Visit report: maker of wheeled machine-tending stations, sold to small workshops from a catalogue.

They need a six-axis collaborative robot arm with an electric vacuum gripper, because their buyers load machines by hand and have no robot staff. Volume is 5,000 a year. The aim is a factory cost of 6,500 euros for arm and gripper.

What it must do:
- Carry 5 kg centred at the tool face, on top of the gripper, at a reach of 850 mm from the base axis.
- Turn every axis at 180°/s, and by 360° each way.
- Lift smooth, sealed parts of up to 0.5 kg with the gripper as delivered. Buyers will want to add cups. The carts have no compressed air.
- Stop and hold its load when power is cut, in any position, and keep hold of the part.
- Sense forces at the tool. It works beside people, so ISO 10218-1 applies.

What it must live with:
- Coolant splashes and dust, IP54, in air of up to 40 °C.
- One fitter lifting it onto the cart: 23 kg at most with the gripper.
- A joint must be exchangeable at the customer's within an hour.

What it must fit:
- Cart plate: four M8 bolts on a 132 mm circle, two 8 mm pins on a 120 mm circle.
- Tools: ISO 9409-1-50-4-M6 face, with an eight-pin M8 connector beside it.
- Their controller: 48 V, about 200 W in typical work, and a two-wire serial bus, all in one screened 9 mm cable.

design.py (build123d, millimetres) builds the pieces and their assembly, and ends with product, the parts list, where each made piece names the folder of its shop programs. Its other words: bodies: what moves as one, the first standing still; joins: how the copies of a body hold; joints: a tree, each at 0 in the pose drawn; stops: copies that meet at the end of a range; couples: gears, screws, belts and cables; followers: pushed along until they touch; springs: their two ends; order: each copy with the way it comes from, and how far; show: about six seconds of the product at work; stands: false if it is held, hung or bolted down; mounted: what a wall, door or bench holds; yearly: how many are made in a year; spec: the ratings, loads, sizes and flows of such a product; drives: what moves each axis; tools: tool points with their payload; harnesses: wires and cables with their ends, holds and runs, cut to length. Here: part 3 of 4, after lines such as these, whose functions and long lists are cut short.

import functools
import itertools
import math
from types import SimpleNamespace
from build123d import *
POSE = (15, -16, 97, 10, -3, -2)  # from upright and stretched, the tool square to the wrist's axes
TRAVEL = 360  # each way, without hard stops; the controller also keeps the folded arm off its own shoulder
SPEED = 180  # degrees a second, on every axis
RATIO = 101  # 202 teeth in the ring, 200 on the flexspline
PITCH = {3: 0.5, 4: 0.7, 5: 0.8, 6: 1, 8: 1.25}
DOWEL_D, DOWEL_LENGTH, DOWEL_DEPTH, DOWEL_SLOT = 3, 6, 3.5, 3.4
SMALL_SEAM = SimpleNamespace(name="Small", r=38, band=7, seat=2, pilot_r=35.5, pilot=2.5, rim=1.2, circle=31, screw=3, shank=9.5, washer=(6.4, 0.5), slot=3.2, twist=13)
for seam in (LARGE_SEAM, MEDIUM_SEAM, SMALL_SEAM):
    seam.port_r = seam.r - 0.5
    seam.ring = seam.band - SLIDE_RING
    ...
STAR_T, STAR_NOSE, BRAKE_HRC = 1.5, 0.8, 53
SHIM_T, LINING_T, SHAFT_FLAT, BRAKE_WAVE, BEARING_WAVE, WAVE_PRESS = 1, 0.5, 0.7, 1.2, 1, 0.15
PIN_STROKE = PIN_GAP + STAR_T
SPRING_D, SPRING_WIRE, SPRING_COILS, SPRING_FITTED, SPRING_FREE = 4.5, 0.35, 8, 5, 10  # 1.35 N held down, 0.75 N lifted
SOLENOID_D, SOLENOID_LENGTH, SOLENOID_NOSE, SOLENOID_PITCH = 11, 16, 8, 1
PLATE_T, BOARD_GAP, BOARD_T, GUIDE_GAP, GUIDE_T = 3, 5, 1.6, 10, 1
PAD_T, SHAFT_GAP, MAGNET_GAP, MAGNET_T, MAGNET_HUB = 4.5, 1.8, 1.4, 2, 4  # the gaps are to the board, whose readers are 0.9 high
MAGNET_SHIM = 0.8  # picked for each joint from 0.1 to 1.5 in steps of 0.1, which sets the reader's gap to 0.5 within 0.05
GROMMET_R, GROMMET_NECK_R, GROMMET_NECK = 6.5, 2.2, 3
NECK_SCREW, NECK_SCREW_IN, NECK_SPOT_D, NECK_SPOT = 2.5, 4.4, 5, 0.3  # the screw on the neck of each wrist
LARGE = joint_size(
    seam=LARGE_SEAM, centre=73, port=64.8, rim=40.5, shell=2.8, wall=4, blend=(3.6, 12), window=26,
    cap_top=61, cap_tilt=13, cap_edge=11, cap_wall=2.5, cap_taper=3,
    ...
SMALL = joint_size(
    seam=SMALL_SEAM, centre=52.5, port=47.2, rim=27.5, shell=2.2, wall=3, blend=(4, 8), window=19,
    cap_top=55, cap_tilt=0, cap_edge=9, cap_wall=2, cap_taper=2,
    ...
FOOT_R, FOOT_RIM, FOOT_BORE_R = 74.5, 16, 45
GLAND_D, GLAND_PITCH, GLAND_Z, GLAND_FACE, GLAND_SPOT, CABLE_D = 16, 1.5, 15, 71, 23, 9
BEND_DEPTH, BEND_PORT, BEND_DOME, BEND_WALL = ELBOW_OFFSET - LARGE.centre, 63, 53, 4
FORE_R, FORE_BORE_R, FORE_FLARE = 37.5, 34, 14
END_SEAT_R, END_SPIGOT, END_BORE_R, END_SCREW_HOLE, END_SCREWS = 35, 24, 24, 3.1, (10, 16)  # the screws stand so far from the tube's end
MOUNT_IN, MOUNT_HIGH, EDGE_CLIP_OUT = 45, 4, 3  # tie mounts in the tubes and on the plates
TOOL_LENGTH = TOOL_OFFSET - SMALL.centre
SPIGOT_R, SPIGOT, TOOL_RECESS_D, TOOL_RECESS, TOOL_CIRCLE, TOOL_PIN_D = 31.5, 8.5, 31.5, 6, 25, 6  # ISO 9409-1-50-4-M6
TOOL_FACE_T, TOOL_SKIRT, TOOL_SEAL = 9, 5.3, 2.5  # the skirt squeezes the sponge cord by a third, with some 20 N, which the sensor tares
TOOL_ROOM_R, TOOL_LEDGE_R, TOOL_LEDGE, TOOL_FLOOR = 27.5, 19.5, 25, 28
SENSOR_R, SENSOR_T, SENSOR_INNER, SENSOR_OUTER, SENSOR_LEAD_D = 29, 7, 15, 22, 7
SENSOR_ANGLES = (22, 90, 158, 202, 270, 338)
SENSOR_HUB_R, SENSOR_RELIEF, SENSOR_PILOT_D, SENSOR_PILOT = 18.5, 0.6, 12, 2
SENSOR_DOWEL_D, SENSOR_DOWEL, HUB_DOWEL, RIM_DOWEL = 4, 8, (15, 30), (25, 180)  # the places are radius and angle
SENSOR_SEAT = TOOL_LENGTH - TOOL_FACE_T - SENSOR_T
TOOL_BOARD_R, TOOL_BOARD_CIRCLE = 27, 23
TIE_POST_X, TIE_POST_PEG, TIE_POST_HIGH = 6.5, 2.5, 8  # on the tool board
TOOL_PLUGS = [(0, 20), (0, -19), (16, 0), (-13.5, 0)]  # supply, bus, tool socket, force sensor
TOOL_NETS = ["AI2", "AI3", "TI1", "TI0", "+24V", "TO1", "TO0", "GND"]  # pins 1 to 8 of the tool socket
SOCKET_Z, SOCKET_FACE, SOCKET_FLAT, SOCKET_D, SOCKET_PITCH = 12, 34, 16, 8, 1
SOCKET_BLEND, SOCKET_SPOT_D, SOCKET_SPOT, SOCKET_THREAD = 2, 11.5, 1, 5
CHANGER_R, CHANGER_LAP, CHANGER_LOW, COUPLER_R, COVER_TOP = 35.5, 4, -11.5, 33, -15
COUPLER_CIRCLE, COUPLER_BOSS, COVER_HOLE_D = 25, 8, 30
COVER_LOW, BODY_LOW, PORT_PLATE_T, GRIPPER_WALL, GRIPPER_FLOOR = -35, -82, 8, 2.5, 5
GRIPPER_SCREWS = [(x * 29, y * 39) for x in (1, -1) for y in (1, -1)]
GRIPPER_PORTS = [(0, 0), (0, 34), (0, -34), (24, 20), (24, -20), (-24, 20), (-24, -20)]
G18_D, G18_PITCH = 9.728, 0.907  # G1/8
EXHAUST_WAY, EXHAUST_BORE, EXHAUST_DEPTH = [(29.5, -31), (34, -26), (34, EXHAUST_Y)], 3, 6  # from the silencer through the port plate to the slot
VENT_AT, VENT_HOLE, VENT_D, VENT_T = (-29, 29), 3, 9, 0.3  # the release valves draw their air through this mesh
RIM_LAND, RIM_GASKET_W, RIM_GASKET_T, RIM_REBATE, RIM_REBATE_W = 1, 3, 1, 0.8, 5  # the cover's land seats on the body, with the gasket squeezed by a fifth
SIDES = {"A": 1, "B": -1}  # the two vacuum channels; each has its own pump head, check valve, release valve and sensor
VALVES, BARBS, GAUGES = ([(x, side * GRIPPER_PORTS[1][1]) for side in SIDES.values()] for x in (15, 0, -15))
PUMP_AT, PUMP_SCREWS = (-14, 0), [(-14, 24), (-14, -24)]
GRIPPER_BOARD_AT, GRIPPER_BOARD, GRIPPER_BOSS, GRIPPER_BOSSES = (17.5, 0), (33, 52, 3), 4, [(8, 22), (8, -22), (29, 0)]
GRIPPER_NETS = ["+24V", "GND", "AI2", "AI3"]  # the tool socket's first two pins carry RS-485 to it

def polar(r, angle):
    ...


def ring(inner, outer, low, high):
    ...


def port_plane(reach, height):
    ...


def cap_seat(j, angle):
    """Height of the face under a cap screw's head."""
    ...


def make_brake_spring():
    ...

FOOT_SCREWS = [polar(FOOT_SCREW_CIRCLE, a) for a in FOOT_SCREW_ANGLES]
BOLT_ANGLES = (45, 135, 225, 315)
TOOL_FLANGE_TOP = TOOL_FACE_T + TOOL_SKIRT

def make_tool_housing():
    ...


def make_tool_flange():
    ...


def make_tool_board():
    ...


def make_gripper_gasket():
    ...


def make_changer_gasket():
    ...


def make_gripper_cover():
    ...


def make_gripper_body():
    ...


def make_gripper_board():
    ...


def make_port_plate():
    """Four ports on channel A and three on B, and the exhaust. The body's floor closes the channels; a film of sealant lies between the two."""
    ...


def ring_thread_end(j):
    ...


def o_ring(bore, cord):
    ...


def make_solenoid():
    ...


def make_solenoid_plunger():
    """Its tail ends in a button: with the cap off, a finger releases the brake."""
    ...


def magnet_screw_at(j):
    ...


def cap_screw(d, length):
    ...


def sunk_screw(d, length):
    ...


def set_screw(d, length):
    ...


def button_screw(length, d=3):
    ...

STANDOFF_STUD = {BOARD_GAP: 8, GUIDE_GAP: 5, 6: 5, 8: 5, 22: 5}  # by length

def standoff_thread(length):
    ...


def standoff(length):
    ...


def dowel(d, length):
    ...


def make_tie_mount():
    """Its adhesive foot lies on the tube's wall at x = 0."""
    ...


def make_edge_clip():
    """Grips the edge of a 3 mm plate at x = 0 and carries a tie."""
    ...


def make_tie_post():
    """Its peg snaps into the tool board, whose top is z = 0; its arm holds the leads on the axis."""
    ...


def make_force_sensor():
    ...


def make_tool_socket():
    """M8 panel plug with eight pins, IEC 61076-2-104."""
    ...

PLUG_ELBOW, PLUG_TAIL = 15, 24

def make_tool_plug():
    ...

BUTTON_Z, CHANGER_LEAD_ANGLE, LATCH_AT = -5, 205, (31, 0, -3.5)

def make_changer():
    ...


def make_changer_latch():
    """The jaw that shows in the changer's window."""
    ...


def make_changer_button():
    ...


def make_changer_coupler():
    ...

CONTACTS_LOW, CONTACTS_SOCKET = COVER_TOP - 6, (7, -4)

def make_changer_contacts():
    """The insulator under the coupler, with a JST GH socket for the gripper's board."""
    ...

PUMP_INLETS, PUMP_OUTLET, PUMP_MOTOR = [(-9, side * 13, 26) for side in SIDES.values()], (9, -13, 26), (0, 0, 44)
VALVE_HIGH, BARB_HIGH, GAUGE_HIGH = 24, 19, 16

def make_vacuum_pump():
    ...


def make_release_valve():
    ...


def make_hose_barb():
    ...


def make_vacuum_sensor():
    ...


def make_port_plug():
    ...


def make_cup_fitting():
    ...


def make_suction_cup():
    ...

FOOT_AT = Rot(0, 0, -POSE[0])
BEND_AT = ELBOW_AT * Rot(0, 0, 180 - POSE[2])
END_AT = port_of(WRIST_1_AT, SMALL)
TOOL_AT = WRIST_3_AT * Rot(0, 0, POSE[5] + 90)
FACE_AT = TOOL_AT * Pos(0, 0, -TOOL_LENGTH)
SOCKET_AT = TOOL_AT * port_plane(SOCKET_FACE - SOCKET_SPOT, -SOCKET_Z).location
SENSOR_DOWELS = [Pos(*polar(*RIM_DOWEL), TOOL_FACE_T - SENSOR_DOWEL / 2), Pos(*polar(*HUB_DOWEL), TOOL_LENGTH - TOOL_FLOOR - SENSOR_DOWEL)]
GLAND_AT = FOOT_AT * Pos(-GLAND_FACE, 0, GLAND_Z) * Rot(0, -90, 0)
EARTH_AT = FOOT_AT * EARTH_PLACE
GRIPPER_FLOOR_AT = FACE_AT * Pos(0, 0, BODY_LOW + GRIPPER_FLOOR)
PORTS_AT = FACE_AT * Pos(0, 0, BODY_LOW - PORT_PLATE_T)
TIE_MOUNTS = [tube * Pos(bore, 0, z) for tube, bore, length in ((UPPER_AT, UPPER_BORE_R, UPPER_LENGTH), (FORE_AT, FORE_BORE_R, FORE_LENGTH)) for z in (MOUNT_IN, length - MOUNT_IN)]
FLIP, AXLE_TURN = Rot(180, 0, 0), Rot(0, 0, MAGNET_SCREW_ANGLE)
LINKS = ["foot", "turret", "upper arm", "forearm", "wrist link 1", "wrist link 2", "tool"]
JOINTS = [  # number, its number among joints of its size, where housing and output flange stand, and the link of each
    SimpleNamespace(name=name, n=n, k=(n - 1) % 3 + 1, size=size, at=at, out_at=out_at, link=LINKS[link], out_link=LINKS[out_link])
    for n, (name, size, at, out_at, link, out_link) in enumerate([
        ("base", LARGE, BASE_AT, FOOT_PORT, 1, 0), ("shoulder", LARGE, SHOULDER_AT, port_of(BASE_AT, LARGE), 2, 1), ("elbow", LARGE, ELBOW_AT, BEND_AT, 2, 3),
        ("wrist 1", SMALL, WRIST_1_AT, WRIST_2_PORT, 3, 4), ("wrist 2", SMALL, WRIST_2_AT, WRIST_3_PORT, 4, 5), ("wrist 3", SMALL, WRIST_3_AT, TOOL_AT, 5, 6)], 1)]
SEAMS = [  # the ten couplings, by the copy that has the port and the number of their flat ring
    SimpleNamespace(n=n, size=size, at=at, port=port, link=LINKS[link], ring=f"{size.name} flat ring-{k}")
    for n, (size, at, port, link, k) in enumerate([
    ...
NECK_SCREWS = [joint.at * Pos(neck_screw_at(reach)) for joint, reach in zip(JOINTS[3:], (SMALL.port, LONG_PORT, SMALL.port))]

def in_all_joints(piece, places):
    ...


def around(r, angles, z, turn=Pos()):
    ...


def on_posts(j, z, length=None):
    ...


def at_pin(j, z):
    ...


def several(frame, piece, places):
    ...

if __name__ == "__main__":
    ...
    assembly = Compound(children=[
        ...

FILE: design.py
        *in_all_joints(make_brake_spring(), lambda j: at_pin(j, j.pin_foot - SPRING_FITTED)),  # Brake spring
        *in_all_joints(make_solenoid(), lambda j: at_pin(j, j.plate + PLATE_T)),  # Solenoid
        *in_all_joints(make_solenoid_plunger(), lambda j: at_pin(j, j.plate + PLATE_T)),  # Solenoid plunger
        *in_all_joints(set_screw(3, MAGNET_HUB), lambda j: [Pos(0, 0, j.magnet) * AXLE_TURN * magnet_screw_at(j)]),  # Encoder set screw
        *in_all_joints(make_edge_clip(), lambda j: [Pos(j.board_flat, 0, j.plate + PLATE_T / 2)]),  # Edge clip
        *in_all_joints(standoff(BOARD_GAP), lambda j: on_posts(j, j.plate + PLATE_T)),  # Board standoff
        *in_all_joints(standoff(GUIDE_GAP), lambda j: on_posts(j, j.board + BOARD_T)),  # Guide standoff
        *in_all_joints(standoff(8), lambda j: on_posts(j, j.guide + GUIDE_T, 8)),  # Cap standoff 8
        *in_all_joints(standoff(6), lambda j: on_posts(j, j.guide + GUIDE_T, 6)),  # Cap standoff 6
        *in_all_joints(standoff(22), lambda j: on_posts(j, j.guide + GUIDE_T, 22)),  # Cap standoff 22
        *in_all_joints(button_screw(6), lambda j: [Pos(*polar(j.post_circle, a), cap_seat(j, a)) for a in j.posts]),  # Cap screw
        *several(Pos(), button_screw(4, NECK_SCREW), NECK_SCREWS),  # Neck screw
        *several(END_AT, set_screw(3, 8), [port_plane(FORE_R - 0.3, SMALL_SEAM.ring + z).location for z in END_SCREWS]),  # Tube screw
        *several(Pos(), make_tie_mount(), TIE_MOUNTS),  # Tie mount
        TOOL_AT * make_tool_housing(),  # Tool housing-1
        FACE_AT * make_tool_flange(),  # Tool flange-1
        FACE_AT * Pos(0, 0, TOOL_FACE_T) * make_force_sensor(),  # Force sensor-1
        FACE_AT * Pos(0, 0, (TOOL_FLANGE_TOP + TOOL_LENGTH - SENSOR_SEAT) / 2) * o_ring(2 * SENSOR_R, TOOL_SEAL),  # Tool seal-1
        *several(FACE_AT, cap_screw(3, 8), around(SENSOR_OUTER, SENSOR_ANGLES, TOOL_FACE_T + SENSOR_T - 4)),  # Sensor outer screw
        *several(TOOL_AT, sunk_screw(3, 8), around(SENSOR_INNER, range(0, 360, 60), -TOOL_FLOOR)),  # Sensor inner screw
        *several(FACE_AT, dowel(SENSOR_DOWEL_D, SENSOR_DOWEL), SENSOR_DOWELS),  # Sensor dowel
        TOOL_AT * Pos(0, 0, -TOOL_LEDGE) * make_tool_board(),  # Tool board-1
        TOOL_AT * Pos(TIE_POST_X, 0, BOARD_T - TOOL_LEDGE) * make_tie_post(),  # Tie post-1
        *several(TOOL_AT, button_screw(6), around(TOOL_BOARD_CIRCLE, (60, 180, 300), BOARD_T - TOOL_LEDGE)),  # Tool board screw
        SOCKET_AT * make_tool_socket(),  # Tool socket-1
        SOCKET_AT * make_tool_plug(),  # Tool plug-1
        FACE_AT * Pos(TOOL_CIRCLE, 0, TOOL_RECESS - 10) * dowel(TOOL_PIN_D, 10),  # Tool dowel-1
        FACE_AT * make_changer(),  # Changer-1
        FACE_AT * Pos(0, CHANGER_R, BUTTON_Z) * Rot(-90, 0, 0) * make_changer_button(),  # Changer button-1
        FACE_AT * Pos(LATCH_AT) * make_changer_latch(),  # Changer latch-1
        FACE_AT * make_changer_coupler(),  # Changer coupler-1
        FACE_AT * make_changer_contacts(),  # Changer contacts-1
        *several(FACE_AT, cap_screw(6, 12), around(TOOL_CIRCLE, BOLT_ANGLES, CHANGER_LOW + 6.5, FLIP)),  # Changer screw
        FACE_AT * make_gripper_cover(),  # Gripper cover-1
        FACE_AT * Pos(0, 0, COVER_TOP - RIM_REBATE) * make_changer_gasket(),  # Changer gasket-1
        *several(FACE_AT, sunk_screw(4, 10), around(COUPLER_CIRCLE, range(0, 360, 90), CHANGER_LOW)),  # Coupler screw
        FACE_AT * make_gripper_body(),  # Gripper body-1
        FACE_AT * Pos(0, 0, COVER_LOW) * make_gripper_gasket(),  # Gripper gasket-1
        GRIPPER_FLOOR_AT * Pos(*VENT_AT) * ring(0, VENT_D / 2, 0, VENT_T),  # Vent mesh-1
        PORTS_AT * make_port_plate(),  # Port plate-1
        *several(PORTS_AT, cap_screw(4, 55), [Pos(x, y, 5) * FLIP for x, y in GRIPPER_SCREWS]),  # Gripper screw
        GRIPPER_FLOOR_AT * Pos(*PUMP_AT) * make_vacuum_pump(),  # Vacuum pump-1
        *several(GRIPPER_FLOOR_AT, button_screw(6), [Pos(x, y, 2) for x, y in PUMP_SCREWS]),  # Pump screw
        *several(GRIPPER_FLOOR_AT, make_release_valve(), map(Pos, VALVES)),  # Release valve
        *several(GRIPPER_FLOOR_AT, make_hose_barb(), map(Pos, BARBS)),  # Hose barb
        GRIPPER_FLOOR_AT * Pos(*EXHAUST_WAY[0]) * make_hose_barb(),  # Exhaust silencer-1
        *several(GRIPPER_FLOOR_AT, make_vacuum_sensor(), map(Pos, GAUGES)),  # Vacuum sensor
        GRIPPER_FLOOR_AT * Pos(0, 0, GRIPPER_BOSS) * make_gripper_board(),  # Gripper board-1
        *several(GRIPPER_FLOOR_AT, button_screw(6), [Pos(x, y, GRIPPER_BOSS + BOARD_T) for x, y in GRIPPER_BOSSES]),  # Gripper board screw
        *several(PORTS_AT, make_port_plug(), [Pos(x, y) * FLIP for x, y in GRIPPER_PORTS[1:]]),  # Port plug
        PORTS_AT * FLIP * make_cup_fitting(),  # Cup fitting-1
        PORTS_AT * FLIP * make_suction_cup(),  # Suction cup-1
    ])


# ---------------------------------------------------------------- the product
def spot(frame, x=0, y=0, z=0):
    return [round(v, 4) for v in (frame * Pos(x, y, z)).position]


def way(frame, x=0, y=0, z=0):
    return [round(v, 6) for v in (frame * Pos(x, y, z)).position - frame.position]


def numbered(name, count, first=1):
    return [f"{name}-{first + i}" for i in range(count)]


def own(joint, name, each=1):
    """The copies of a piece in one joint."""
    j = joint.size
    if name == "housing" and j is SMALL:
        return [("Small housing-1", "Wrist 2 housing-1", "Small housing-2")[joint.k - 1]]
    if name in ("Board standoff", "Guide standoff", "Cap screw"):
        return numbered(name, len(j.posts), 1 + sum(len(other.size.posts) for other in JOINTS[:joint.n - 1]))
    if name == "Cap standoff":
        lengths = list(j.posts.values())
        return [c for n in sorted(set(lengths)) for c in numbered(f"{name} {n}", lengths.count(n), 1 + (joint.k - 1) * lengths.count(n))]
    return [f"{name}-{joint.n}"] if name[0].isupper() else numbered(f"{j.name} {name}", each, 1 + (joint.k - 1) * each)


def one(joint, name):
    return own(joint, name)[0]


def each(joint, *names):
    return [copy for name in names for copy in own(joint, name)]


def rotor_stack(j):
    """What is bonded one on the other, from the inside out."""
    return ["motor shaft", "rotor hub", "rotor"] if j is LARGE else ["motor shaft", "rotor"]


def seam_screws(s):
    return numbered("Large coupling screw", 10, 10 * s.n - 9) if s.size.screw == 4 else numbered("Small coupling screw", 10, 10 * s.n - 69)


def thread(male, d, start, end, pitch=None):
    return {"male": male, "d": d, "pitch": pitch or PITCH[d], "from": list(start), "to": list(end)}


def made(name, material, finish, **more):
    return {name: {"folder": name.lower().replace(" ", "_"), "material": material, "finish": finish, **more}}


def bought(name, sold_as, material, finish, grams, **more):
    return {name: {"bought": sold_as, "material": material, "finish": finish, "grams": grams, **more}}


GREY, BLUE, BRIGHT = "#6b6b6d paint", "#86b8dc plastic", "aluminium"
BAR, DIE_CAST = "aluminium 6061-T6", "aluminium A380"


def joint_pieces(j):
    n, large, d = j.name, j is LARGE, j.seam.screw
    pick = lambda a, b: a if large else b
    gear = f"strain wave reducer, hollow hat unit {pick(25, 14)} with crossed roller bearing, 101 to 1, {pick('high torque, 87 N m, average to 140, peak 204, emergency stop 369', '7.8 N m, average to 11, peak 28, emergency stop 54')}"
    motor = f"frameless torque motor {2 * j.stator_r:g} x {j.stack}, bore {j.rotor_bore}, {pick('1.9 N m, wound for 0.13', '0.42 N m, wound for 0.09')} N m/A, 48 V"
    if large:
        motor += f", {j.motor_ohms} ohms and {j.motor_mh} mH line to line, class F, N45SH magnets"
    wave = "{} thick, {} high when free, {} N at {}".format
    race_threads = [thread(False, d, (*polar(j.ring_circle, a), j.ring_top), (*polar(j.ring_circle, a), ring_thread_end(j))) for a in range(-15, 345, 360 // j.ring_screws)]
    return {
        **made(f"{n} housing", DIE_CAST, GREY), **made(f"{n} output flange", BAR, BRIGHT), **made(f"{n} flat ring", "rubber NBR", "black rubber"),
        **made(f"{n} slide ring", "PTFE", "grey plastic"), **made(f"{n} cap", "PC-ABS", BLUE), **made(f"{n} cap gasket", "foam", "black rubber"),  # closed-cell EPDM
        **made(f"{n} motor shaft", "alloy steel 42CrMo4", "steel"), **made(f"{n} seal carrier", BAR, BRIGHT), **made(f"{n} cable axle", BAR, BRIGHT),
        **made(f"{n} brake star", "alloy steel 42CrMo4", "blackened steel"), **made(f"{n} heat sink plate", "aluminium 5052-H32", BRIGHT),
        **made(f"{n} friction washer", "spring steel", "steel"), **made(f"{n} drive board", "FR4", "#14305a plastic"), **made(f"{n} cable guide", "stainless steel 304", "stainless steel"),
        **bought(f"{n} flexspline", gear, "alloy steel", "bright steel", pick(125, 42)),
        **bought(f"{n} outer race", gear, "bearing steel", "grey steel", pick(420, 160)),
        **bought(f"{n} rollers", gear, "bearing steel", "bright steel", pick(50, 13)),
        **bought(f"{n} lip seal", gear, "rubber NBR", "black rubber", pick(5, 1.5)),
        **bought(f"{n} inner race", gear, "bearing steel", "grey steel", pick(335, 93), threads=race_threads),
        **bought(f"{n} toothed ring", gear, "ductile iron", "dark steel", pick(170, 40)),
        **bought(f"{n} wave generator", gear, "bearing steel", "bright steel", pick(170, 26)),
        **bought(f"{n} stator", motor, "laminated silicon steel", "steel", pick(320, 69)),
        **bought(f"{n} windings", motor, "copper, potted", "copper", pick(169, 43)),
        **bought(f"{n} rotor", motor, "steel ring with neodymium magnets", "nickel", pick(192, 49)),
        **bought(f"{n} wave washer", f"wave spring washer for bearing {j.bearing_name}, " + wave(*j.bearing_spring, BEARING_WAVE), "spring steel", "bright steel", pick(1.6, 0.5), flexible=True),
        **bought(f"{n} brake wave spring", f"{pick('two-ply nested ', '')}wave spring washer {j.bearing[0]} x {2 * j.shim_r:g}, " + wave(*j.brake_spring, BRAKE_WAVE),
                 "spring steel", "bright steel", pick(2.6, 0.35), flexible=True),
        **bought(f"{n} friction lining", f"dry friction lining ring {2 * j.shim_r:g} x {LINING_T}, resin-bonded, friction 0.4", "phenolic laminate", "#6b4a2b plastic", pick(0.4, 0.2)),
        **bought(f"{n} encoder shim", f"shim ring {2 * j.magnet_seat_r:g} x {2 * j.magnet_seat_r + 2:g} x {MAGNET_SHIM}, picked from a set of 0.1 to 1.5", "stainless steel", "stainless steel", pick(0.35, 0.25)),
        **bought(f"{n} lead bushing", f"long split strain relief bushing, nylon, hole {j.bushing_d:g}, 3 mm panel, bundle {j.bushing_bore:g}", "PA6", "black plastic", pick(0.35, 0.2), flexible=True),
        **bought(f"{n} grommet", f"slit rubber sleeve grommet for a 10 mm hole, 1 mm panel, neck {j.grip_bore:g}", "rubber", "black rubber", 0.5, flexible=True),
        **bought(f"{n} shaft seal", "rotary shaft seal {} x {} x {}, type A, nbr".format(*j.seal), "rubber NBR", "black rubber", pick(10, 1.5)),
        **bought(f"{n} circlip", f"shaft circlip DIN 471 {j.bearing[0]} x {j.clip[0]}, groove {j.clip[1]} x {j.clip[0] + 0.1:g}", "spring steel", "blackened spring steel", pick(1.8, 0.8), flexible=True),
        **bought(f"{n} brake shim", f"shim ring {j.bearing[0]} x {2 * j.shim_r:g} x 1, steel, DIN 988", "steel", "bright steel", pick(3.7, 1.8)),
        **bought(f"{n} thermal pad", "self-adhesive thermal gap pad {} x {} x {}, 6 W/mK".format(*j.pad_size, PAD_T), "soft acrylic rubber", "#c9a0b4 plastic", pick(8, 3)),
        **bought(f"{n} encoder disc", f"reflective optical encoder disc {2 * j.disc_r} on a hub, bore {j.bearing[0]}", "aluminium", "chrome", pick(4, 2)),
        **bought(f"{n} encoder magnet ring", f"absolute encoder magnet ring {2 * j.magnet_r:g}, two tracks, on a hub", "steel and bonded ferrite", "dark grey plastic", pick(17, 13),
                 threads=[thread(False, 3, spot(magnet_screw_at(j)), spot(magnet_screw_at(j), z=-MAGNET_HUB))]),
        f"{n} bearing inner ring": {"bought": f"BEARING {j.bearing_name}"}, f"{n} bearing outer ring": {"bought": f"BEARING {j.bearing_name}"},
        f"{n} flange O-ring": {"bought": f"ORING {j.o_rings[0]}x{j.o_rings[2]}"}, f"{n} brim O-ring": {"bought": f"ORING {j.o_rings[1]}x{j.o_rings[2]}"},
        f"{n} gear screw": {"bought": f"ISO4762 M{d}x{j.gear_screw}"}, f"{n} flange screw": {"bought": f"ISO10642 M{d}x{j.ring_screw}"},
        **bought(f"{n} coupling screw", f"hexagon screw with captive washer M{d}x{pick(14, 10)}, class 10.9", "steel", "zinc steel", pick(2.3, 1),
                 threads=[thread(True, d, (0, 0, 0), (0, 0, -j.seam.shank))])}


def standoff_piece(name, length):
    stud = STANDOFF_STUD[length]
    return bought(name, f"male-female hexagon standoff M3 x {length} + {stud}, 5.5 across flats, brass", "brass", "nickel" if "Cap" in name else "brass", round(0.2 * length + 0.1, 1),
                  threads=[thread(True, 3, (0, 0, 0), (0, 0, -stud)), thread(False, 3, (0, 0, length), (0, 0, length - standoff_thread(length)))])


SOLENOID = "tubular push solenoid 11 x 16 with manual button, 96 ohms: 2 N at 2.2 mm on 48 V for 0.1 s, holds 5 N closed at 1.5 W"
CHANGER, CUP = "manual quick changer for ISO 9409-1-50-4-M6, with contacts, 20 kg", "bellows suction cup 24 mm, 1.5 folds, silicone, G1/8 male, 16 N"
PIECES = {
    **made("Foot", BAR, BRIGHT), **made("Foot cover", "aluminium 5052-H32", BRIGHT), **made("Wrist 2 housing", DIE_CAST, GREY), **made("Elbow bend", DIE_CAST, GREY),
    **made("Foot gasket", "rubber NBR", "black rubber"), "Foot screw": {"bought": "ISO7380 M3x8"},
    **made("Upper tube", BAR, BRIGHT), **made("Forearm tube", BAR, BRIGHT), **made("Forearm end", BAR, BRIGHT),
    **joint_pieces(LARGE), **joint_pieces(SMALL), **made("Medium flat ring", "rubber NBR", "black rubber"), **made("Large rotor hub", "steel C45", "steel"),
    **made("Brake pin", "alloy steel 42CrMo4", "steel"), **made("Brake spring", "spring steel", "steel"),
    **bought("Solenoid", SOLENOID, "steel and copper", "zinc steel", 9, threads=[thread(True, SOLENOID_NOSE, (0, 0, 0), (0, 0, -PLATE_T), SOLENOID_PITCH)]),
    **bought("Solenoid plunger", SOLENOID, "steel", "steel", 1.7),
    **standoff_piece("Board standoff", BOARD_GAP), **standoff_piece("Guide standoff", GUIDE_GAP),
    **standoff_piece("Cap standoff 8", 8), **standoff_piece("Cap standoff 6", 6), **standoff_piece("Cap standoff 22", 22),
    **bought("Cable gland", "EMC cable gland M16 x 1.5 with a contact spring for the screen, for a tapped hole, cable 5 to 10 mm, black nickel", "brass", "blackened steel", 22,
             threads=[thread(True, GLAND_D, (0, 0, 0), (0, 0, -8), GLAND_PITCH)]),
    **bought("Tie mount", "self-adhesive cable tie mount 9 x 19, nylon", "PA6", "white plastic", 0.4),
    **bought("Tie post", "snap-in cable tie post for a 2.5 mm hole in a 1.6 mm board, nylon", "PA6", "white plastic", 0.2, flexible=True), "Earth screw": {"bought": "ISO4762 M3x6", "finish": "zinc steel"},
    **bought("Edge clip", "edge clip for a cable tie, 3 mm panel, heat-stabilised nylon", "PA6", "black plastic", 0.2, flexible=True),
    "Alignment dowel": {"bought": f"ISO2338 {DOWEL_D}x{DOWEL_LENGTH}"}, "Tube screw": {"bought": "ISO4026 M3x8"},
    "Cap screw": {"bought": "ISO7380 M3x6", "finish": "stainless steel"}, "Neck screw": {"bought": f"ISO7380 M{NECK_SCREW}x4", "finish": "stainless steel"},
    "Encoder set screw": {"bought": f"ISO4026 M3x{MAGNET_HUB}"},  # tightened to 0.1 N m; shoulder and flat place the ring
    **made("Tool housing", BAR, BRIGHT), **made("Tool flange", BAR, BRIGHT), **made("Tool board", "FR4", "#14305a plastic"),
    **bought("Force sensor", "six-axis force and torque sensor 58 x 7, sealed, 3.3 V, digital, with a pilot and a dowel slot on each side", "stainless steel", "stainless steel", 95,
             threads=[thread(False, 3, (*polar(SENSOR_INNER, a), SENSOR_T), (*polar(SENSOR_INNER, a), SENSOR_T - 6)) for a in range(0, 360, 60)]),
    "Sensor dowel": {"bought": f"ISO2338 {SENSOR_DOWEL_D}x{SENSOR_DOWEL}"},
    **bought("Tool seal", f"sponge cord ring {2 * SENSOR_R} x {TOOL_SEAL}, closed-cell silicone foam", "foam", "black rubber", 0.3),
    "Sensor outer screw": {"bought": "ISO4762 M3x8"}, "Sensor inner screw": {"bought": "ISO10642 M3x8"}, "Tool board screw": {"bought": "ISO7380 M3x6"},
    **bought("Tool socket", "circular connector M8 A, 8 pins, male, panel, front mount, with leads, 30 V, 1.5 A", "brass", "nickel", 5,
             threads=[thread(True, SOCKET_D, (0, 0, 0), (0, 0, -SOCKET_THREAD), SOCKET_PITCH), thread(True, SOCKET_D, (0, 0, 1.5), (0, 0, 9), SOCKET_PITCH)]),
    **bought("Tool plug", "moulded cable socket M8 A, 8 pins, angled, 30 V, 1.5 A", "PA6", "#5b9bd5 plastic", 8, threads=[thread(False, SOCKET_D, (0, 0, 3), (0, 0, 9), SOCKET_PITCH)]),
    "Tool dowel": {"bought": f"ISO2338 {TOOL_PIN_D}x10"}, "Changer screw": {"bought": "ISO4762 M6x12"}, "Coupler screw": {"bought": "ISO10642 M4x10"},
    **bought("Changer", CHANGER, "aluminium", BRIGHT, 90), **bought("Changer button", CHANGER, "aluminium", "#5b9bd5 paint", 3),
    **bought("Changer contacts", CHANGER, "PA6", "black plastic", 5), **bought("Changer latch", CHANGER, "stainless steel", "stainless steel", 1.5),
    **bought("Changer coupler", CHANGER, "aluminium", "#3f7fb0 paint", 55),
    **made("Gripper cover", DIE_CAST, "#26262a paint"), **made("Gripper body", DIE_CAST, "#c4c8c8 paint"), **made("Port plate", BAR, BRIGHT),
    **made("Gripper gasket", "rubber NBR", "black rubber"), **made("Changer gasket", "rubber NBR", "black rubber"), **made("Gripper board", "FR4", "#14305a plastic"), "Gripper board screw": {"bought": "ISO7380 M3x6"},
    "Gripper screw": {"bought": "ISO4762 M4x55"}, "Pump screw": {"bought": "ISO7380 M3x6"},
    **bought("Vacuum pump", "twin-head diaphragm vacuum pump 24 V 6 W, 3 l/min a head, -80 kPa", "PPS and steel", "black plastic", 130),
    **bought("Release valve", "2/2 solenoid valve M5, normally closed, 24 V 1 W", "brass", "nickel", 22, threads=[thread(True, 5, (0, 0, 0), (0, 0, -4))]),
    **bought("Hose barb", "hose barb M5 with check valve and mesh filter, for 4 x 2.5 hose", "brass", "brass", 5, threads=[thread(True, 5, (0, 0, 0), (0, 0, -4))]),
    **bought("Exhaust silencer", "hose barb M5 with sintered silencer, for 4 x 2.5 hose", "brass", "brass", 5, threads=[thread(True, 5, (0, 0, 0), (0, 0, -4))]),
    **bought("Vent mesh", f"self-adhesive vent {VENT_D} of water-repellent polyester mesh, IP54", "polyester", "white plastic", 0.03),
    **bought("Vacuum sensor", "vacuum sensor M5 with leads, 0 to -100 kPa, 24 V, analogue output", "brass", "nickel", 5, threads=[thread(True, 5, (0, 0, 0), (0, 0, -4))]),

    **bought("Port plug", "blanking plug G1/8 with seal, short", "aluminium", "dark steel", 2, threads=[thread(True, G18_D, (0, 0, 0), (0, 0, -5), G18_PITCH)]),
    **bought("Cup fitting", CUP, "aluminium", BRIGHT, 3, threads=[thread(True, G18_D, (0, 0, 0), (0, 0, -5), G18_PITCH)]),
    **bought("Suction cup", CUP, "silicone", "#d8dcc8 plastic", 3),
}

BODIES = {link: [] for link in LINKS}
BODIES["upper arm"] += ["Upper tube-1", "Large flat ring-4", "Large flat ring-5", *numbered("Tie mount", 2)]
BODIES["forearm"] += ["Elbow bend-1", "Forearm tube-1", "Forearm end-1", "Medium flat ring-1", "Small flat ring-4", *numbered("Tube screw", 2), *numbered("Tie mount", 2, 3)]
BODIES["tool"] += [
    *(f"{name}-1" for name in ("Tool housing", "Tool flange", "Force sensor", "Tool board", "Tool socket", "Tool plug", "Tool dowel", "Changer", "Changer button", "Changer coupler", "Changer contacts",
                               "Changer latch", "Gripper cover", "Gripper body", "Gripper board", "Port plate", "Vacuum pump", "Cup fitting", "Suction cup",
                               "Tool seal", "Tie post", "Gripper gasket", "Changer gasket", "Vent mesh", "Exhaust silencer")),
    *(copy for name, count in (("Sensor outer screw", 6), ("Sensor inner screw", 6), ("Tool board screw", 3), ("Changer screw", 4), ("Coupler screw", 4), ("Sensor dowel", 2), ("Port plug", 6),
                               ("Gripper screw", 4), ("Pump screw", 2), ("Gripper board screw", 3), ("Release valve", 2), ("Hose barb", 2), ("Vacuum sensor", 2)) for copy in numbered(name, count))]
for joint, screw in zip(JOINTS[3:], numbered("Neck screw", 3)):
    BODIES[joint.link].append(screw)
# All screws but the caps' and the earth screw have a medium thread locker; the two tube screws are shear pins, set in the bond's epoxy.
JOINS = [["Forearm end-1", "Forearm tube-1", "glue"], ["Large flat ring-4", "Upper tube-1", "press"], ["Large flat ring-5", "Upper tube-1", "press"],
         ["Medium flat ring-1", "Forearm tube-1", "press"], ["Small flat ring-4", "Forearm end-1", "press"], ["Tool dowel-1", "Tool flange-1", "press"]]
JOINS += [["Sensor dowel-1", "Tool flange-1", "press"], ["Sensor dowel-2", "Tool housing-1", "press"]]
JOINS += [["Port plate-1", "Gripper body-1", "glue"]]  # it is bedded in sealant, and screws carry it
JOINS += [["Vent mesh-1", "Gripper body-1", "glue"], ["Tie post-1", "Tool board-1", "snap"]]
JOINS += [[mount, "Upper tube-1" if k < 2 else "Forearm tube-1", "glue"] for k, mount in enumerate(numbered("Tie mount", 4))]
for s in SEAMS:
    BODIES[s.link] += [*seam_screws(s), f"Alignment dowel-{s.n}"]
    JOINS.append([f"Alignment dowel-{s.n}", s.port, "press"])

AXES, INNER_AXES, COUPLES, DRIVES, FOLLOWERS, SPRINGS, STOPS = [], [], [], [], [], [], []
for joint, sense in zip(JOINTS, (1, -1, -1, 1, 1, 1)):
    j, name = joint.size, joint.name
    inner, outer = own(joint, "bearing inner ring", 2), own(joint, "bearing outer ring", 2)
    washers, linings = own(joint, "friction washer", 2), own(joint, "friction lining", 2)
    BODIES[joint.link] += [outer[1], *own(joint, "gear screw", 12), *each(
        joint, "housing", "flat ring", "slide ring", "cap", "cap gasket", "flexspline", "outer race", "rollers", "lip seal", "brim O-ring", "stator", "windings", "wave washer", "seal carrier",
        "shaft seal", "heat sink plate", "thermal pad", "drive board", "cable guide", "Brake spring", "Solenoid", "grommet", "lead bushing", "Edge clip", "Board standoff", "Guide standoff", "Cap standoff", "Cap screw")]
    BODIES[joint.out_link] += [outer[0], *own(joint, "flange screw", j.ring_screws), *each(joint, "output flange", "inner race", "toothed ring", "flange O-ring", "cable axle", "encoder shim", "encoder magnet ring", "Encoder set screw")]
    BODIES[f"{name} rotor"] = [*each(joint, *rotor_stack(j), "wave generator", "brake wave spring", "brake shim", "encoder disc"), *inner, *own(joint, "circlip", 2), *washers, *linings]
    BODIES[f"{name} brake star"] = own(joint, "brake star")
    BODIES[f"{name} plunger"] = own(joint, "Solenoid plunger")  # drawn with the current on
    BODIES[f"{name} brake pin"] = own(joint, "Brake pin")
    JOINS += [[one(joint, a), one(joint, b), how] for a, b, how in (
        ("stator", "housing", "glue"), *((a, b, "glue") for b, a in itertools.pairwise(rotor_stack(j))), ("wave generator", "motor shaft", "press"), ("encoder disc", "motor shaft", "glue"),
        ("seal carrier", "housing", "press"), ("shaft seal", "seal carrier", "press"), ("cable axle", "output flange", "press"), ("lead bushing", "heat sink plate", "snap"),
        ("flat ring", "housing", "press"), ("thermal pad", "heat sink plate", "glue"), ("Edge clip", "heat sink plate", "clamp"))]
    JOINS += [[ring_copy, one(joint, "motor shaft"), "press"] for ring_copy in inner] + [[lining, washer, "glue"] for lining, washer in zip(linings, washers)]
    angle, axis = POSE[joint.n - 1], way(joint.at, z=sense)
    AXES.append({"name": name, "type": "hinge", "on": LINKS[joint.n - 1], "moves": LINKS[joint.n], "at": spot(joint.at, z=j.centre), "axis": axis, "range": [-TRAVEL - angle, TRAVEL - angle]})
    INNER_AXES.append({"name": f"{name} rotor", "type": "hinge", "on": joint.link, "moves": f"{name} rotor", "at": spot(joint.at, z=j.rear_bearing), "axis": axis})
    # The star slips between the dry linings at 2.2 or 0.25 N m: 220 or 25 N m at the joint, within a fifth.
    # So the shoulder holds 1.5 times its greatest load of 116 N m at the least, and slips before its gear's 369 N m.
    INNER_AXES.append({"name": f"{name} brake slip", "type": "hinge", "on": f"{name} rotor", "moves": f"{name} brake star", "at": spot(joint.at, z=j.star + STAR_T / 2), "axis": axis,
                       "holds_by": [linings[1], one(joint, "brake star")]})
    pin_at = lambda z: spot(joint.at, *polar(j.pin_circle, j.pin_angle), z)
    for slide, body, z in (("solenoid", "plunger", j.plate), ("brake", "brake pin", j.pin_boss)):
        INNER_AXES.append({"name": f"{name} {slide}", "type": "slide", "on": joint.link, "moves": f"{name} {body}", "at": pin_at(z), "axis": way(joint.at, z=1), "range": [0, PIN_STROKE]})
    FOLLOWERS.append({"joint": f"{name} brake", "between": each(joint, "Brake pin", "Solenoid plunger"), "toward": 1})
    SPRINGS.append({"copy": one(joint, "Brake spring"), "from": [joint.link, pin_at(j.pin_foot - SPRING_FITTED)], "to": [f"{name} brake pin", pin_at(j.pin_foot)]})
    STOPS += [{"joint": f"{name} solenoid", "at": end, "between": each(joint, "Solenoid plunger", "Solenoid")} for end in (0, PIN_STROKE)]
    COUPLES.append({"follows": f"{name} rotor", "drive": name, "ratio": -RATIO if joint.link == LINKS[joint.n] else RATIO, "between": each(joint, "wave generator", "toothed ring"), "unit": True})
    # Through the gears, at 65 %, the motors give 125 and 27 N m; the gears bear 140 and 11 N m on average. Rated: the lesser of the two. The controller limits the peaks.
    DRIVES.append({"joint": name, "by": each(joint, "stator", "rotor"), "rated": 125 if j is LARGE else 11, "peak": 150 if j is LARGE else 28, "speed": SPEED, "brake": True})


def put(copies, frame=None, side=1, travel=40):
    step = {"put": [copies] if isinstance(copies, str) else copies}
    return {**step, "from": way(frame, z=side), "travel": travel} if frame else step


def group(name, *steps):
    return {"group": name, "steps": list(steps)}


def mount_steps(first):
    """A tube's two tie mounts, each from its own end."""
    return [{"put": [f"Tie mount-{n}"], "path": [way(TIE_MOUNTS[n - 1], -10), way(TIE_MOUNTS[n - 1], z=side * (MOUNT_IN + 25))]} for n, side in ((first, -1), (first + 1, 1))]


def port_steps(s):
    """A port gets its dowel, and its ten screws are started."""
    return [put(f"Alignment dowel-{s.n}", s.at, 1, 15), put(seam_screws(s), s.at, 1, 25)]


def couple(copy, s, side):
    """Keyholes over the heads, and the twist to the stop. The screws are tightened through the open gap, and only then the flat ring, parked beside it, is slid home.
    side: 1 if the flange is brought to the port, -1 if the port to the flange."""
    return [{**put(copy, s.at, side, 30), "turn": {"at": spot(s.at), "axis": way(s.at, z=1), "angle": -side * s.size.twist}}, put(s.ring, s.at, 1, s.size.band)]


def joint_steps(joint):
    j, at, name = joint.size, joint.at, joint.name
    front = lambda copies, travel=130: put(copies, at, -1, travel)
    rear = lambda copies, travel=90: put(copies, at, 1, travel)
    bearings = list(zip(own(joint, "bearing inner ring", 2), own(joint, "bearing outer ring", 2)))
    clips, washers, linings = (own(joint, piece, 2) for piece in ("circlip", "friction washer", "friction lining"))
    shaft, *on_shaft = each(joint, *rotor_stack(j))
    return group(
        name, put(own(joint, "housing")), front(each(joint, "stator", "windings")), front(own(joint, "wave washer")),
        group(f"{name} shaft", put(shaft), *map(rear, on_shaft), rear(list(bearings[1]))), front(f"@{name} shaft"),
        group(f"{name} seal", put(own(joint, "seal carrier")), front(own(joint, "shaft seal"), 20)), front(f"@{name} seal"),
        front(own(joint, "brim O-ring")), front(each(joint, "flexspline", "outer race", "rollers", "lip seal", "inner race", "toothed ring", "wave generator")),
        front(own(joint, "gear screw", 12)), front(list(bearings[0])),  # pressed on by its inner ring; the flange slides over it
        group(f"{name} flange", put(own(joint, "output flange")), front(own(joint, "cable axle"))),  # pressed home to its collar, with a tubular anvil in the flange's bearing recess
        *(front(own(joint, piece)) for piece in ("slide ring", "flange O-ring")), front(f"@{name} flange"),  # a guide mandrel leads the axle through the motor shaft
        front(own(joint, "flange screw", j.ring_screws)),
        *(group(f"{name} washer {k}", put(washers[k]), put(linings[k], at, side, 10)) for k, side in enumerate((1, -1))),
        *(rear(copies) for copies in (clips[0], f"@{name} washer 0", one(joint, "brake star"), f"@{name} washer 1", *each(joint, "brake wave spring", "brake shim"), clips[1])),
        *(rear(own(joint, piece)) for piece in ("Brake spring", "Brake pin")),
        group(f"{name} plate", put(own(joint, "heat sink plate")), put(own(joint, "Edge clip"), at * Rot(0, 90, 0), 1, 10)), rear(f"@{name} plate"), rear(own(joint, "Board standoff")),
        rear(own(joint, "encoder disc")),  # through the plate's hole, on its gauge
        rear(own(joint, "lead bushing")), rear(each(joint, "Solenoid", "Solenoid plunger")),
        *(rear(own(joint, piece)) for piece in ("thermal pad", "drive board", "Guide standoff", "encoder shim", "encoder magnet ring")),
        put(own(joint, "Encoder set screw"), at * AXLE_TURN * magnet_screw_at(j), 1, 5),
        group(f"{name} guide", put(own(joint, "cable guide")), rear(own(joint, "grommet"), 10)), rear(f"@{name} guide"), rear(own(joint, "Cap standoff")),
        *port_steps(next(s for s in SEAMS if s.port == one(joint, "housing"))))


ORDER = [
    put("Foot-1"), put("Cable gland-1", GLAND_AT), *port_steps(SEAMS[0]),
    joint_steps(JOINTS[0]), *couple("@base", SEAMS[0], 1), put("Earth screw-1", EARTH_AT, 1, 25),
    *(put(copies, FOOT_AT, -1, 20) for copies in ("Foot gasket-1", "Foot cover-1", numbered("Foot screw", len(FOOT_SCREWS)))),  # once the cable is in
    joint_steps(JOINTS[1]), *couple("@shoulder", SEAMS[1], 1),
    group("upper tube", put("Upper tube-1"), *mount_steps(1)), *couple("@upper tube", SEAMS[2], 1),
    joint_steps(JOINTS[2]), *couple("@elbow", SEAMS[3], -1),
    group("forearm", put("Forearm tube-1"), *mount_steps(3), put("Forearm end-1", END_AT, -1), put(numbered("Tube screw", 2), END_AT * Rot(0, 90, 0)),
          group("bend", put("Elbow bend-1"), *port_steps(SEAMS[4]), *port_steps(SEAMS[5])), *couple("@bend", SEAMS[5], -1)),
    *couple("@forearm", SEAMS[4], -1),  # its leads come out of the bend's open port, and go straight up the elbow's axle
    joint_steps(JOINTS[3]), *couple("@wrist 1", SEAMS[6], -1),
    joint_steps(JOINTS[4]), *couple("@wrist 2", SEAMS[7], -1),
    joint_steps(JOINTS[5]), *couple("@wrist 3", SEAMS[8], -1),
    group("tool end", put("Tool flange-1"), put("Sensor dowel-1", TOOL_AT), put("Force sensor-1", TOOL_AT), put(numbered("Sensor outer screw", 6), TOOL_AT), put("Tool seal-1", TOOL_AT),
          group("tool housing", put("Tool housing-1"), put("Sensor dowel-2", TOOL_AT, -1)), put("@tool housing", TOOL_AT),
          put(numbered("Sensor inner screw", 6), TOOL_AT, 1, 50), put("Tool board-1", TOOL_AT), put(numbered("Tool board screw", 3), TOOL_AT), put("Tie post-1", TOOL_AT),
          put("Tool socket-1", SOCKET_AT), *port_steps(SEAMS[9])), *couple("@tool end", SEAMS[9], -1),
    *(put(screw, at, 1, 20) for screw, at in zip(numbered("Neck screw", 3), NECK_SCREWS)),
    *(put(own(joint, piece), joint.at, 1, 70) for joint in JOINTS for piece in ("cap gasket", "cap", "Cap screw")),
    put("Tool dowel-1", TOOL_AT, -1), put(["Changer-1", "Changer button-1", "Changer latch-1"], TOOL_AT, -1), put(numbered("Changer screw", 4), TOOL_AT, -1), put("Tool plug-1", SOCKET_AT),
    group("gripper", put("Gripper body-1"),
          *(put(numbered(name, count), TOOL_AT, 1, 60) for name, count in (
              ("Vent mesh", 1), ("Vacuum sensor", 2), ("Release valve", 2), ("Hose barb", 2), ("Exhaust silencer", 1), ("Vacuum pump", 1), ("Pump screw", 2),
              ("Gripper board", 1), ("Gripper board screw", 3), ("Gripper gasket", 1))),
          group("cover", put("Gripper cover-1"), put("Changer gasket-1", TOOL_AT), put(["Changer coupler-1", "Changer contacts-1"], TOOL_AT), put(numbered("Coupler screw", 4), TOOL_AT)), put("@cover", TOOL_AT),
          put("Port plate-1", TOOL_AT, -1), put(numbered("Gripper screw", 4), TOOL_AT, -1, 70), put(numbered("Port plug", 6), TOOL_AT, -1),
          put(["Cup fitting-1", "Suction cup-1"], TOOL_AT, -1)), put("@gripper", TOOL_AT, -1),
]

# ---------------------------------------------------------------- wiring
# Rails
#   48 V, 4.2 A in use and 12 A peak: from the control box, through the foot's gland, from board to board (J1 at the port, J2 at the axle).
#     The box holds mains, earth, the dump for braking energy and a slow 6 A breaker, which guards the leads down to AWG22 (6.6 A); the arm carries extra-low voltage only.
#     A slow 4 A fuse before J2 of each small board guards the AWG24 leads (5 A) and their plugs.
#     There J1 is a Micro-Fit (5 A) and J2 a Nano-Fit (6 A), so that the incoming lead can't be plugged in behind the fuse.
#   12 V, 1 A: a converter on each drive board, for its gate drivers. From it 5 V, 1 A (encoders) and 3.3 V, 0.6 A (processors, bus, amplifiers).
#   0, 12 or 24 V, 1 A and 3.3 V, 1 A: two converters on the tool board, for the tool socket and for processor and force sensor. The gripper board makes its own 3.3 V.
# Earth
#   The gland takes the cable's screen all round, and the earth core ends on a screw in the foot. Its seat, couplings, gear seats and posts are masked when coated, and the
#   preloaded output bearings carry the bond on from link to link. One screw hole of each board of the arm is a chassis pad, with 10 nF and 1 megohm to 0 V.
# Loads
#   Motors: the three half bridges of the joint's board (100 V; 80 A large, 50 A small), by the motor leads to J5.
#     Large: 14.6 A standing at rated torque, 18 A at peak, on an MR30 (15 A, 30 A peak). Small: 1.9 and 5 A, on a Micro-Fit.
#   Brakes: from 48 V through J6 and two switches in series. One joint after the other gets 0.5 A for 0.1 s to pull in, then a quarter of that by PWM to hold.
#     Without current the spring lifts the pin into the star, at any speed.
#   Encoders: read on the joint's board, without cables; U2 under it sees the motor's disc, U1 on top the output's magnet ring.
#     A second processor checks encoders and currents; it cuts off the gate drivers and drops the brake on its own.
#   Force sensor: J4 of the tool board. Pump, release valves and vacuum sensors: J2 to J6 of the gripper board, fed by socket, tool cable and the changer's contacts.
#   RS-485 runs from the control box through every board of the arm (J3, J4), and ends in 120 ohms on the tool board. No fan.
#   The stop button is on the pendant: the control box slows the arm under power, then cuts the 48 V; all brakes fall in, and the check valves keep the vacuum.
PAIRS = {  # its plug at port and axle, and its two wires
    "supply": SimpleNamespace(port=1, axle=2, wires=(("+48V", "red"), ("GND", "black"))),
    "bus": SimpleNamespace(port=3, axle=4, wires=(("BUS_A", "white"), ("BUS_B", "black")))}
ARCH = {("Large", "supply"): 132, ("Large", "bus"): 124, ("Small", "supply"): 102.5, ("Small", "bus"): 100, ("Small", "motor"): 101}  # top of the loop over a plug
GRIP_ARCH = {"Large": 128, "Small": 103.5}  # the same over the grommet
# Size and amps, from the foot outward. The shorter the stretch on a joint's axis, the thinner the wire that twists in it:
# base 2000, shoulder 2900, elbow 2150 and wrists 3400 degrees a metre at most, where AWG18, 22, 20 and 24 bear 2020, 2990, 2550 and 3440.
SUPPLY_WIRE = [("AWG18", 4.2), ("AWG22", 3.7), ("AWG20", 2.5), ("AWG20", 1.6), ("AWG24", 1.2), ("AWG24", 0.9), ("AWG24", 0.6)]
FREE = {  # cut lengths between plugs and holds
    "Robot cable outside": 107, "Robot cable inside": 33, "Earth": 55,
    "base": 240, "shoulder": 156, "elbow": 290, "wrist 1": 160, "wrist 2": 135, "wrist 3": 125,
    "Large axle supply": 37, "Large axle bus": 49, "Small axle supply": 32, "Small axle bus": 37, "Tool supply": 10, "Tool bus": 17,
    "Large winding": 22, "Large motor": 36, "Small winding": 23, "Small motor": 43,
    "Large port supply": 63, "Large port bus": 61, "Small port supply": 45, "Small port bus": 48, "Large port to tube": 91, "Small port to tube": 97, "Upper arm": 208, "Forearm": 189,
    "Large brake": 26, "Small brake": 26, "Tool socket": 13, "Force sensor": 14, "Tool cable": 152,
    "Changer": 82, "Pump": 34, "Valve": 45, "Sensor": 50, "Hose": 55, "Exhaust": 68}


def plug(board, number, **more):
    return {"board": board, "ref": f"J{number}", **more}


def run(name, start, points, end, **more):
    return {"via": [start, FREE.get(name, 0), *points, end], **more}


def arch(joint, kind, number, to):
    """From a plug of the drive board over to a place where the wires go down."""
    (x, y), top = joint.size.plugs[number - 1], ARCH[joint.size.name, kind]
    return [spot(joint.at, x + (to[0] - x) * share, y + (to[1] - y) * share, top - drop) for share, drop in ((0.15, 2), (0.5, 0), (0.85, 2), (1, 7))]


def axle_way(joint):
    j = joint.size
    return [spot(joint.at, z=z) for z in (j.axle_top, j.shoulder, j.axle_low)]


def port_way(joint):
    """From the edge clip down and out through the port's window."""
    j = joint.size
    return [spot(joint.at, j.board_flat + EDGE_CLIP_OUT + x, 0, j.centre + z) for x, z in ((3.5, 8), (9, 1))]


def pair_wires(kind, stage, start, end):
    size, amps = SUPPLY_WIRE[stage] if kind == "supply" else ("AWG26", 0.06)
    names = {"+48V": "+48V_FUSED>+48V"} if stage and JOINTS[stage - 1].size is SMALL else {}
    return [[names.get(net, net), f"{start}.{pin}", f"{end}.{pin}", f"{size} PTFE flex {colour}", amps] for pin, (net, colour) in enumerate(PAIRS[kind].wires, 1)]


def board_plug(joint, number, **more):
    """Like sockets lie in parallel; a small board's supply sockets, which have the fuse between them, are of two series."""
    unlike = joint.size is SMALL and number in (PAIRS["supply"].port, PAIRS["supply"].axle)
    return plug(one(joint, "drive board"), number, **({} if unlike else {"keyed": "both sockets lie in parallel"}), **more)


def link_harness(name, stage, after):
    return {"name": name, "after": after, "ends": {}, "holds": {}, "runs": [], "wires": [wire for kind in PAIRS for wire in pair_wires(kind, stage, f"near {kind}", f"far {kind}")]}


def port_side(harness, side, joint, **when):
    """Both plugs at a joint's port, and their loops to the edge clip, which keeps the wires off the brake star."""
    clip = (joint.size.board_flat + EDGE_CLIP_OUT + 2.5, 0)
    harness["holds"][f"{side} clip"] = {"tie": one(joint, "Edge clip"), "at": spot(joint.at, *clip, joint.size.plate + PLATE_T / 2), "along": way(joint.at, z=1), **when}
    for kind, pair in PAIRS.items():
        harness["ends"][f"{side} {kind}"] = board_plug(joint, pair.port, **when)
        harness["runs"].append(run(f"{joint.size.name} port {kind}", f"{side} {kind}", arch(joint, kind, pair.port, clip), f"{side} clip", cover="twisted"))


def axle_side(harness, side, joint, onward, to, **when):
    """Both plugs at a joint's axle, whose housings go on after threading, their loops to the grommet's neck, and the length that twists beyond it."""
    j, grip = joint.size, f"{side} grip"
    harness["holds"][grip] = {"tie": one(joint, "grommet"), "at": spot(joint.at, z=j.guide + j.grip + GROMMET_NECK / 2), "along": way(joint.at, z=1), **when}
    for kind, pair in PAIRS.items():
        x, y = j.plugs[pair.axle - 1]
        loop = [spot(joint.at, share * x, share * y, GRIP_ARCH[j.name] - drop) for share, drop in ((0.85, 2), (0.5, 0), (0.2, 0.5))]
        harness["ends"][f"{side} {kind}"] = board_plug(joint, pair.axle, fitted_in_place=True, **when)
        harness["runs"].append(run(f"{j.name} axle {kind}", f"{side} {kind}", loop, grip, cover="twisted"))
    harness["runs"].append(run(joint.name, grip, [*axle_way(joint), *onward], to, cover="twisted"))


def foot_harness():
    """The cable's jacket and screen end in the foot; its cores go on to the base's board and to the earth screw."""
    harness, along, earth = link_harness("Robot cable", 0, "@base"), way(FOOT_AT, 1), ["PE", "jacket.5", "earth.1", "AWG18 PTFE flex green-yellow"]
    harness["ends"] = {"box": {"by": "open", "at": spot(FOOT_AT, -FOOT_R - 110, 0, CABLE_D / 2 + 0.5), "out": along},
                       "jacket": {"by": "strip", "at": spot(FOOT_AT, -FOOT_BORE_R, 0, GLAND_Z), "along": along},
                       "earth": lead_end("Earth screw-1", EARTH_AT, (0, 0, 0), (-1, 0, 0), (0, 0, 1), "ring M3", after="Earth screw-1")}
    harness["holds"] = {"gland": {"by": "Cable gland-1", "at": spot(GLAND_AT, z=7), "along": along}}
    harness["runs"] = [run("Robot cable outside", "box", [], "gland"), run("Robot cable inside", "gland", [], "jacket"), run("Earth", "jacket", [spot(FOOT_AT, -18, 12, GLAND_Z - 3)], "earth")]
    harness["cables"] = [{"kind": "5x1 screened cable with a twisted bus pair", "d": CABLE_D, "from": "box", "to": "jacket", "cores": [
        ["+48V", "1", "1", "red", 4.2], ["GND", "2", "2", "black", 4.2], ["BUS_A", "3", "3", "white 0.14 mm2", 0.06], ["BUS_B", "4", "4", "black 0.14 mm2", 0.06], ["PE", "5", "5", "green-yellow", 0]]}]
    harness["wires"] = [*([net, f"jacket.{pin}", *rest] for pin, (net, _, *rest) in enumerate(harness["wires"], 1)), earth]
    axle_side(harness, "far", JOINTS[0], [spot(FOOT_AT, z=GLAND_Z + 20), spot(FOOT_AT, -12, 0, GLAND_Z + 2)], "jacket")
    return harness


def seam_harness(stage, axle, port):
    """From one board to the next, where two joints meet; axle and port: which of them, near or far, the wires leave that way."""
    joints = {"near": JOINTS[stage - 1], "far": JOINTS[stage]}
    harness = link_harness(f"{joints['near'].name} to {joints['far'].name}".capitalize(), stage, f"@{joints['far'].name}")
    port_side(harness, port, joints[port])
    axle_side(harness, axle, joints[axle], port_way(joints[port])[::-1], f"{port} clip")
    return harness


def tool_harness():
    """Plugged and tied on the tool board first; the leads are drawn up the axle as the tool end is brought on."""
    harness, board = link_harness("Wrist 3 to tool", 6, "Tie post-1"), BOARD_T - TOOL_LEDGE
    harness["holds"]["post"] = {"tie": "Tie post-1", "at": spot(TOOL_AT, z=board + TIE_POST_HIGH), "along": way(TOOL_AT, z=1)}
    for number, kind in enumerate(PAIRS, 1):
        harness["ends"][f"far {kind}"] = plug("Tool board-1", number)
        harness["runs"].append(run(f"Tool {kind}", "post", [spot(TOOL_AT, 0, 0.15 * TOOL_PLUGS[number - 1][1], board + 3)], f"far {kind}", cover="twisted"))
    axle_side(harness, "near", JOINTS[5], [], "post", after="@tool end")
    return harness


def tube_harness(name, stage, tube):
    """Both pairs through a tube, sleeved between its two tie mounts. They are tied in on the bench, while both ends of the tube are open."""
    harness = link_harness(name, stage, f"Tie mount-{2 * stage - 2}")
    harness["runs"].append(run(name, "near tie", [], "far tie", cover="braid"))
    for side, joint, mount, toward in (("near", JOINTS[stage - 1], 2 * stage - 3, -1), ("far", JOINTS[stage], 2 * stage - 2, 1)):
        at = TIE_MOUNTS[mount - 1]
        lead_in = spot(at, -MOUNT_HIGH - 9, 0, 18 * toward)
        harness["holds"][f"{side} tie"] = {"tie": f"Tie mount-{mount}", "at": spot(at, -MOUNT_HIGH - 3), "along": way(at, z=1)}
        if (side, joint.name) == ("near", "elbow"):
            axle_side(harness, side, joint, [spot(BEND_AT, 2, 0, 18 - BEND_DEPTH), spot(BEND_AT, 25, 0, -BEND_DEPTH), lead_in], "near tie", after=tube)
        else:
            port_side(harness, side, joint, after=f"@{joint.name}" if side == "far" else tube)
            harness["runs"].append(run(f"{joint.size.name} port to tube", f"{side} clip", [*port_way(joint), lead_in], f"{side} tie", cover="twisted"))
    return harness


def lead_end(copy, frame, at, out, row, by="lead", **more):
    return {"on": copy, "by": by, "at": spot(frame, *at), "out": way(frame, *out), "row": way(frame, *row), **more}


def leads(name, length_name, after, unit, points, socket, wires):
    """The wires that a bought unit comes with: net, size and colour, amps."""
    return {"name": name, "after": after, "ends": {"unit": unit, "socket": socket}, "runs": [run(length_name, "unit", points, "socket")],
            "wires": [[net, f"unit.{pin}", f"socket.{pin}", wire, amps] for pin, (net, wire, amps) in enumerate(wires, 1)]}


def joint_leads(joint):
    j, board, name = joint.size, one(joint, "drive board"), joint.name.capitalize()
    size, amps = ("AWG16 PTFE", 14.6) if j is LARGE else ("AWG22 silicone", 1.9)  # standing at rated torque
    notch, (plug_x, plug_y) = polar(j.lead_circle, j.lead_angle), j.plugs[4]
    winding = lead_end(one(joint, "windings"), joint.at, (*polar(j.stator_r - j.stator_rim, j.lead_angle), j.stack_top + 0.4 * j.winding), polar(1, j.lead_angle), polar(1, j.lead_angle + 90))
    if j is LARGE:  # its plug lies on the board
        to_plug = [spot(joint.at, *notch, j.board), spot(joint.at, notch[0] - 4, plug_y - 3, j.board + 7), spot(joint.at, plug_x + 24, plug_y, j.board + 5)]
    else:
        to_plug = arch(joint, "motor", 5, notch)[::-1]
    top = j.plate + PLATE_T + SOLENOID_LENGTH
    solenoid, socket = Vector(*polar(j.pin_circle, j.pin_angle), top), Vector(*j.plugs[5], top)
    toward = (socket - solenoid).normalized()
    outlet = solenoid + toward * (SOLENOID_D / 2 - 1.2)  # beside the plunger's button
    motor = leads(f"{name} motor leads", f"{j.name} motor", board, winding, [], plug(board, 5, fitted_in_place=True),
                  [(f"PHASE_{phase}", f"{size} {colour}", amps) for phase, colour in zip("UVW", ("red", "white", "black"))])
    motor["holds"] = {"bushing": {"by": one(joint, "lead bushing"), "at": spot(joint.at, *notch, j.plate), "along": way(joint.at, z=1)}}
    motor["runs"] = [run(f"{j.name} winding", "unit", [], "bushing"), run(f"{j.name} motor", "bushing", to_plug, "socket")]
    return [motor, leads(f"{name} brake leads", f"{j.name} brake", board, lead_end(one(joint, "Solenoid"), joint.at, outlet, (0, 0, 1), (-toward.Y, toward.X)),
                         [spot(joint.at, *((outlet + socket) / 2 + (0, 0, 8)))], plug(board, 6), [("+48V", "AWG26 red", 0.13), ("BRAKE", "AWG26 black", 0.13)])]


def gripper_leads(name, length_name, unit, points, number, wires):
    """To a plug of the gripper board; the points stand over the body's floor."""
    return leads(name, length_name, "Gripper board screw-3", unit, [spot(GRIPPER_FLOOR_AT, *p) for p in points], plug("Gripper board-1", number, keyed="each lead reaches only its own side"),
                 [(net, f"AWG26 {colour}", amps) for net, colour, amps in wires])


def top_of(copy, at, *by):
    return lead_end(copy, GRIPPER_FLOOR_AT, at, (0, 0, 1), (0, 1, 0), *by)


def hose(name, length_name, nipple, barb, barb_at, top):
    """From a nipple of the pump over to a barb in the body's floor."""
    start = Vector(nipple) + Vector(PUMP_AT)
    middle = (start + Vector(barb_at)) / 2
    return {"name": name, "after": "Gripper board screw-3", "ends": {"pump": top_of("Vacuum pump-1", start, "fitting"), "barb": top_of(barb, (*barb_at, BARB_HIGH), "fitting")},
            "runs": [run(length_name, "pump", [spot(GRIPPER_FLOOR_AT, middle.X, middle.Y, top)], "barb")], "cables": [{"kind": "PU hose 4x2.5", "d": 4, "from": "pump", "to": "barb"}]}


def channel_leads(k, channel):
    """Valve leads, sensor leads and hose of one vacuum channel."""
    side = SIDES[channel]
    return [gripper_leads(f"Valve leads {channel}", "Valve", top_of(f"Release valve-{k + 1}", (*VALVES[k], VALVE_HIGH)), [(22, 26 * side, 33)], 3 + k,
                          [("+24V", "red", 0.05), (f"VALVE_{channel}", "black", 0.05)]),
            gripper_leads(f"Sensor leads {channel}", "Sensor", top_of(f"Vacuum sensor-{k + 1}", (*GAUGES[k], GAUGE_HIGH)), [(-8, 27 * side, 24), (10, 21 * side, 23)], 5 + k,
                          [("+24V", "brown", 0.02), (f"VACUUM_{channel}", "black", 0.01), ("GND", "blue", 0.02)]),
            hose(f"Vacuum hose {channel}", "Hose", PUMP_INLETS[k], f"Hose barb-{k + 1}", BARBS[k], 41)]


TOOL_COLOURS = ("white", "brown", "green", "yellow", "grey", "pink", "blue", "red")
TOOL_CORES = [(net, colour, 0.6 if pin > 4 else 0.01) for pin, (net, colour) in enumerate(zip(TOOL_NETS, TOOL_COLOURS), 1)]
HARNESSES = [
    foot_harness(), seam_harness(1, "far", "near"), tube_harness("Upper arm", 2, "@upper tube"), tube_harness("Forearm", 3, "@forearm"),
    seam_harness(4, "near", "far"), seam_harness(5, "near", "far"), tool_harness(),
    *(harness for joint in JOINTS for harness in joint_leads(joint)),
    leads("Tool socket leads", "Tool socket", "Tool socket-1", lead_end("Tool socket-1", SOCKET_AT, (0, 0, -SOCKET_THREAD), (0, 0, -1), (0, 1, 0), pitch=0.8), [], plug("Tool board-1", 3, fitted_in_place=True),
          [(net, f"AWG28 PTFE {colour}", amps) for net, colour, amps in TOOL_CORES]),
    leads("Force sensor leads", "Force sensor", "Tool board-1", lead_end("Force sensor-1", TOOL_AT, (0, 0, SENSOR_PILOT - SENSOR_SEAT), (0, 0, 1), (0, 1, 0), pitch=0.9), [spot(TOOL_AT, 0, 0, -TOOL_LEDGE)],
          plug("Tool board-1", 4, fitted_in_place=True), [(net, f"AWG28 PTFE {colour}", 0.05) for net, colour in (("+3V3", "red"), ("GND", "black"), ("FORCE_TX", "white"), ("FORCE_RX", "green"))]),
    {"name": "Tool cable", "after": "Tool plug-1",
     "ends": {"plug": {"on": "Tool socket-1", "drawn": "Tool plug-1", "by": "M8 8", "at": spot(SOCKET_AT, 0, PLUG_TAIL, PLUG_ELBOW), "out": way(SOCKET_AT, z=1), "exit": way(SOCKET_AT, y=1)},
              "changer": lead_end("Changer-1", FACE_AT, (*polar(CHANGER_R, CHANGER_LEAD_ANGLE), BUTTON_Z), polar(1, CHANGER_LEAD_ANGLE), (0, 0, 1), "mould")},
     "runs": [run("Tool cable", "plug", [spot(FACE_AT, *p) for p in ((42, -44, 31), (18, -55, 18), (-12, -56, 4), (-36, -47, BUTTON_Z), (-40, -30, BUTTON_Z))], "changer")],
     "cables": [{"kind": "8x0.08 flex cable", "d": 4.1, "from": "plug", "to": "changer", "cores": [[net, str(pin), str(pin), colour, amps] for pin, (net, colour, amps) in enumerate(TOOL_CORES, 1)]}]},
    gripper_leads("Changer leads", "Changer", lead_end("Changer contacts-1", FACE_AT, (*CONTACTS_SOCKET, CONTACTS_LOW), (0, 0, -1), (0, 1, 0), "JST GH 4"),
                  [(18, -5, 46), (32, -7, 36), (18, -9, 25)], 1, zip(GRIPPER_NETS, ("red", "black", "white", "brown"), (0.4, 0.4, 0.06, 0.06))),
    gripper_leads("Pump leads", "Pump", lead_end("Vacuum pump-1", GRIPPER_FLOOR_AT, (PUMP_AT[0] + 12, 0, 36), (1, 0, 0), (0, 1, 0)), [(8, 6, 30)], 2,
                  [("+24V", "red", 0.25), ("PUMP", "black", 0.25)]),
    *(harness for k, channel in enumerate(SIDES) for harness in channel_leads(k, channel)),
    hose("Exhaust hose", "Exhaust", PUMP_OUTLET, "Exhaust silencer-1", EXHAUST_WAY[0], 45),
]
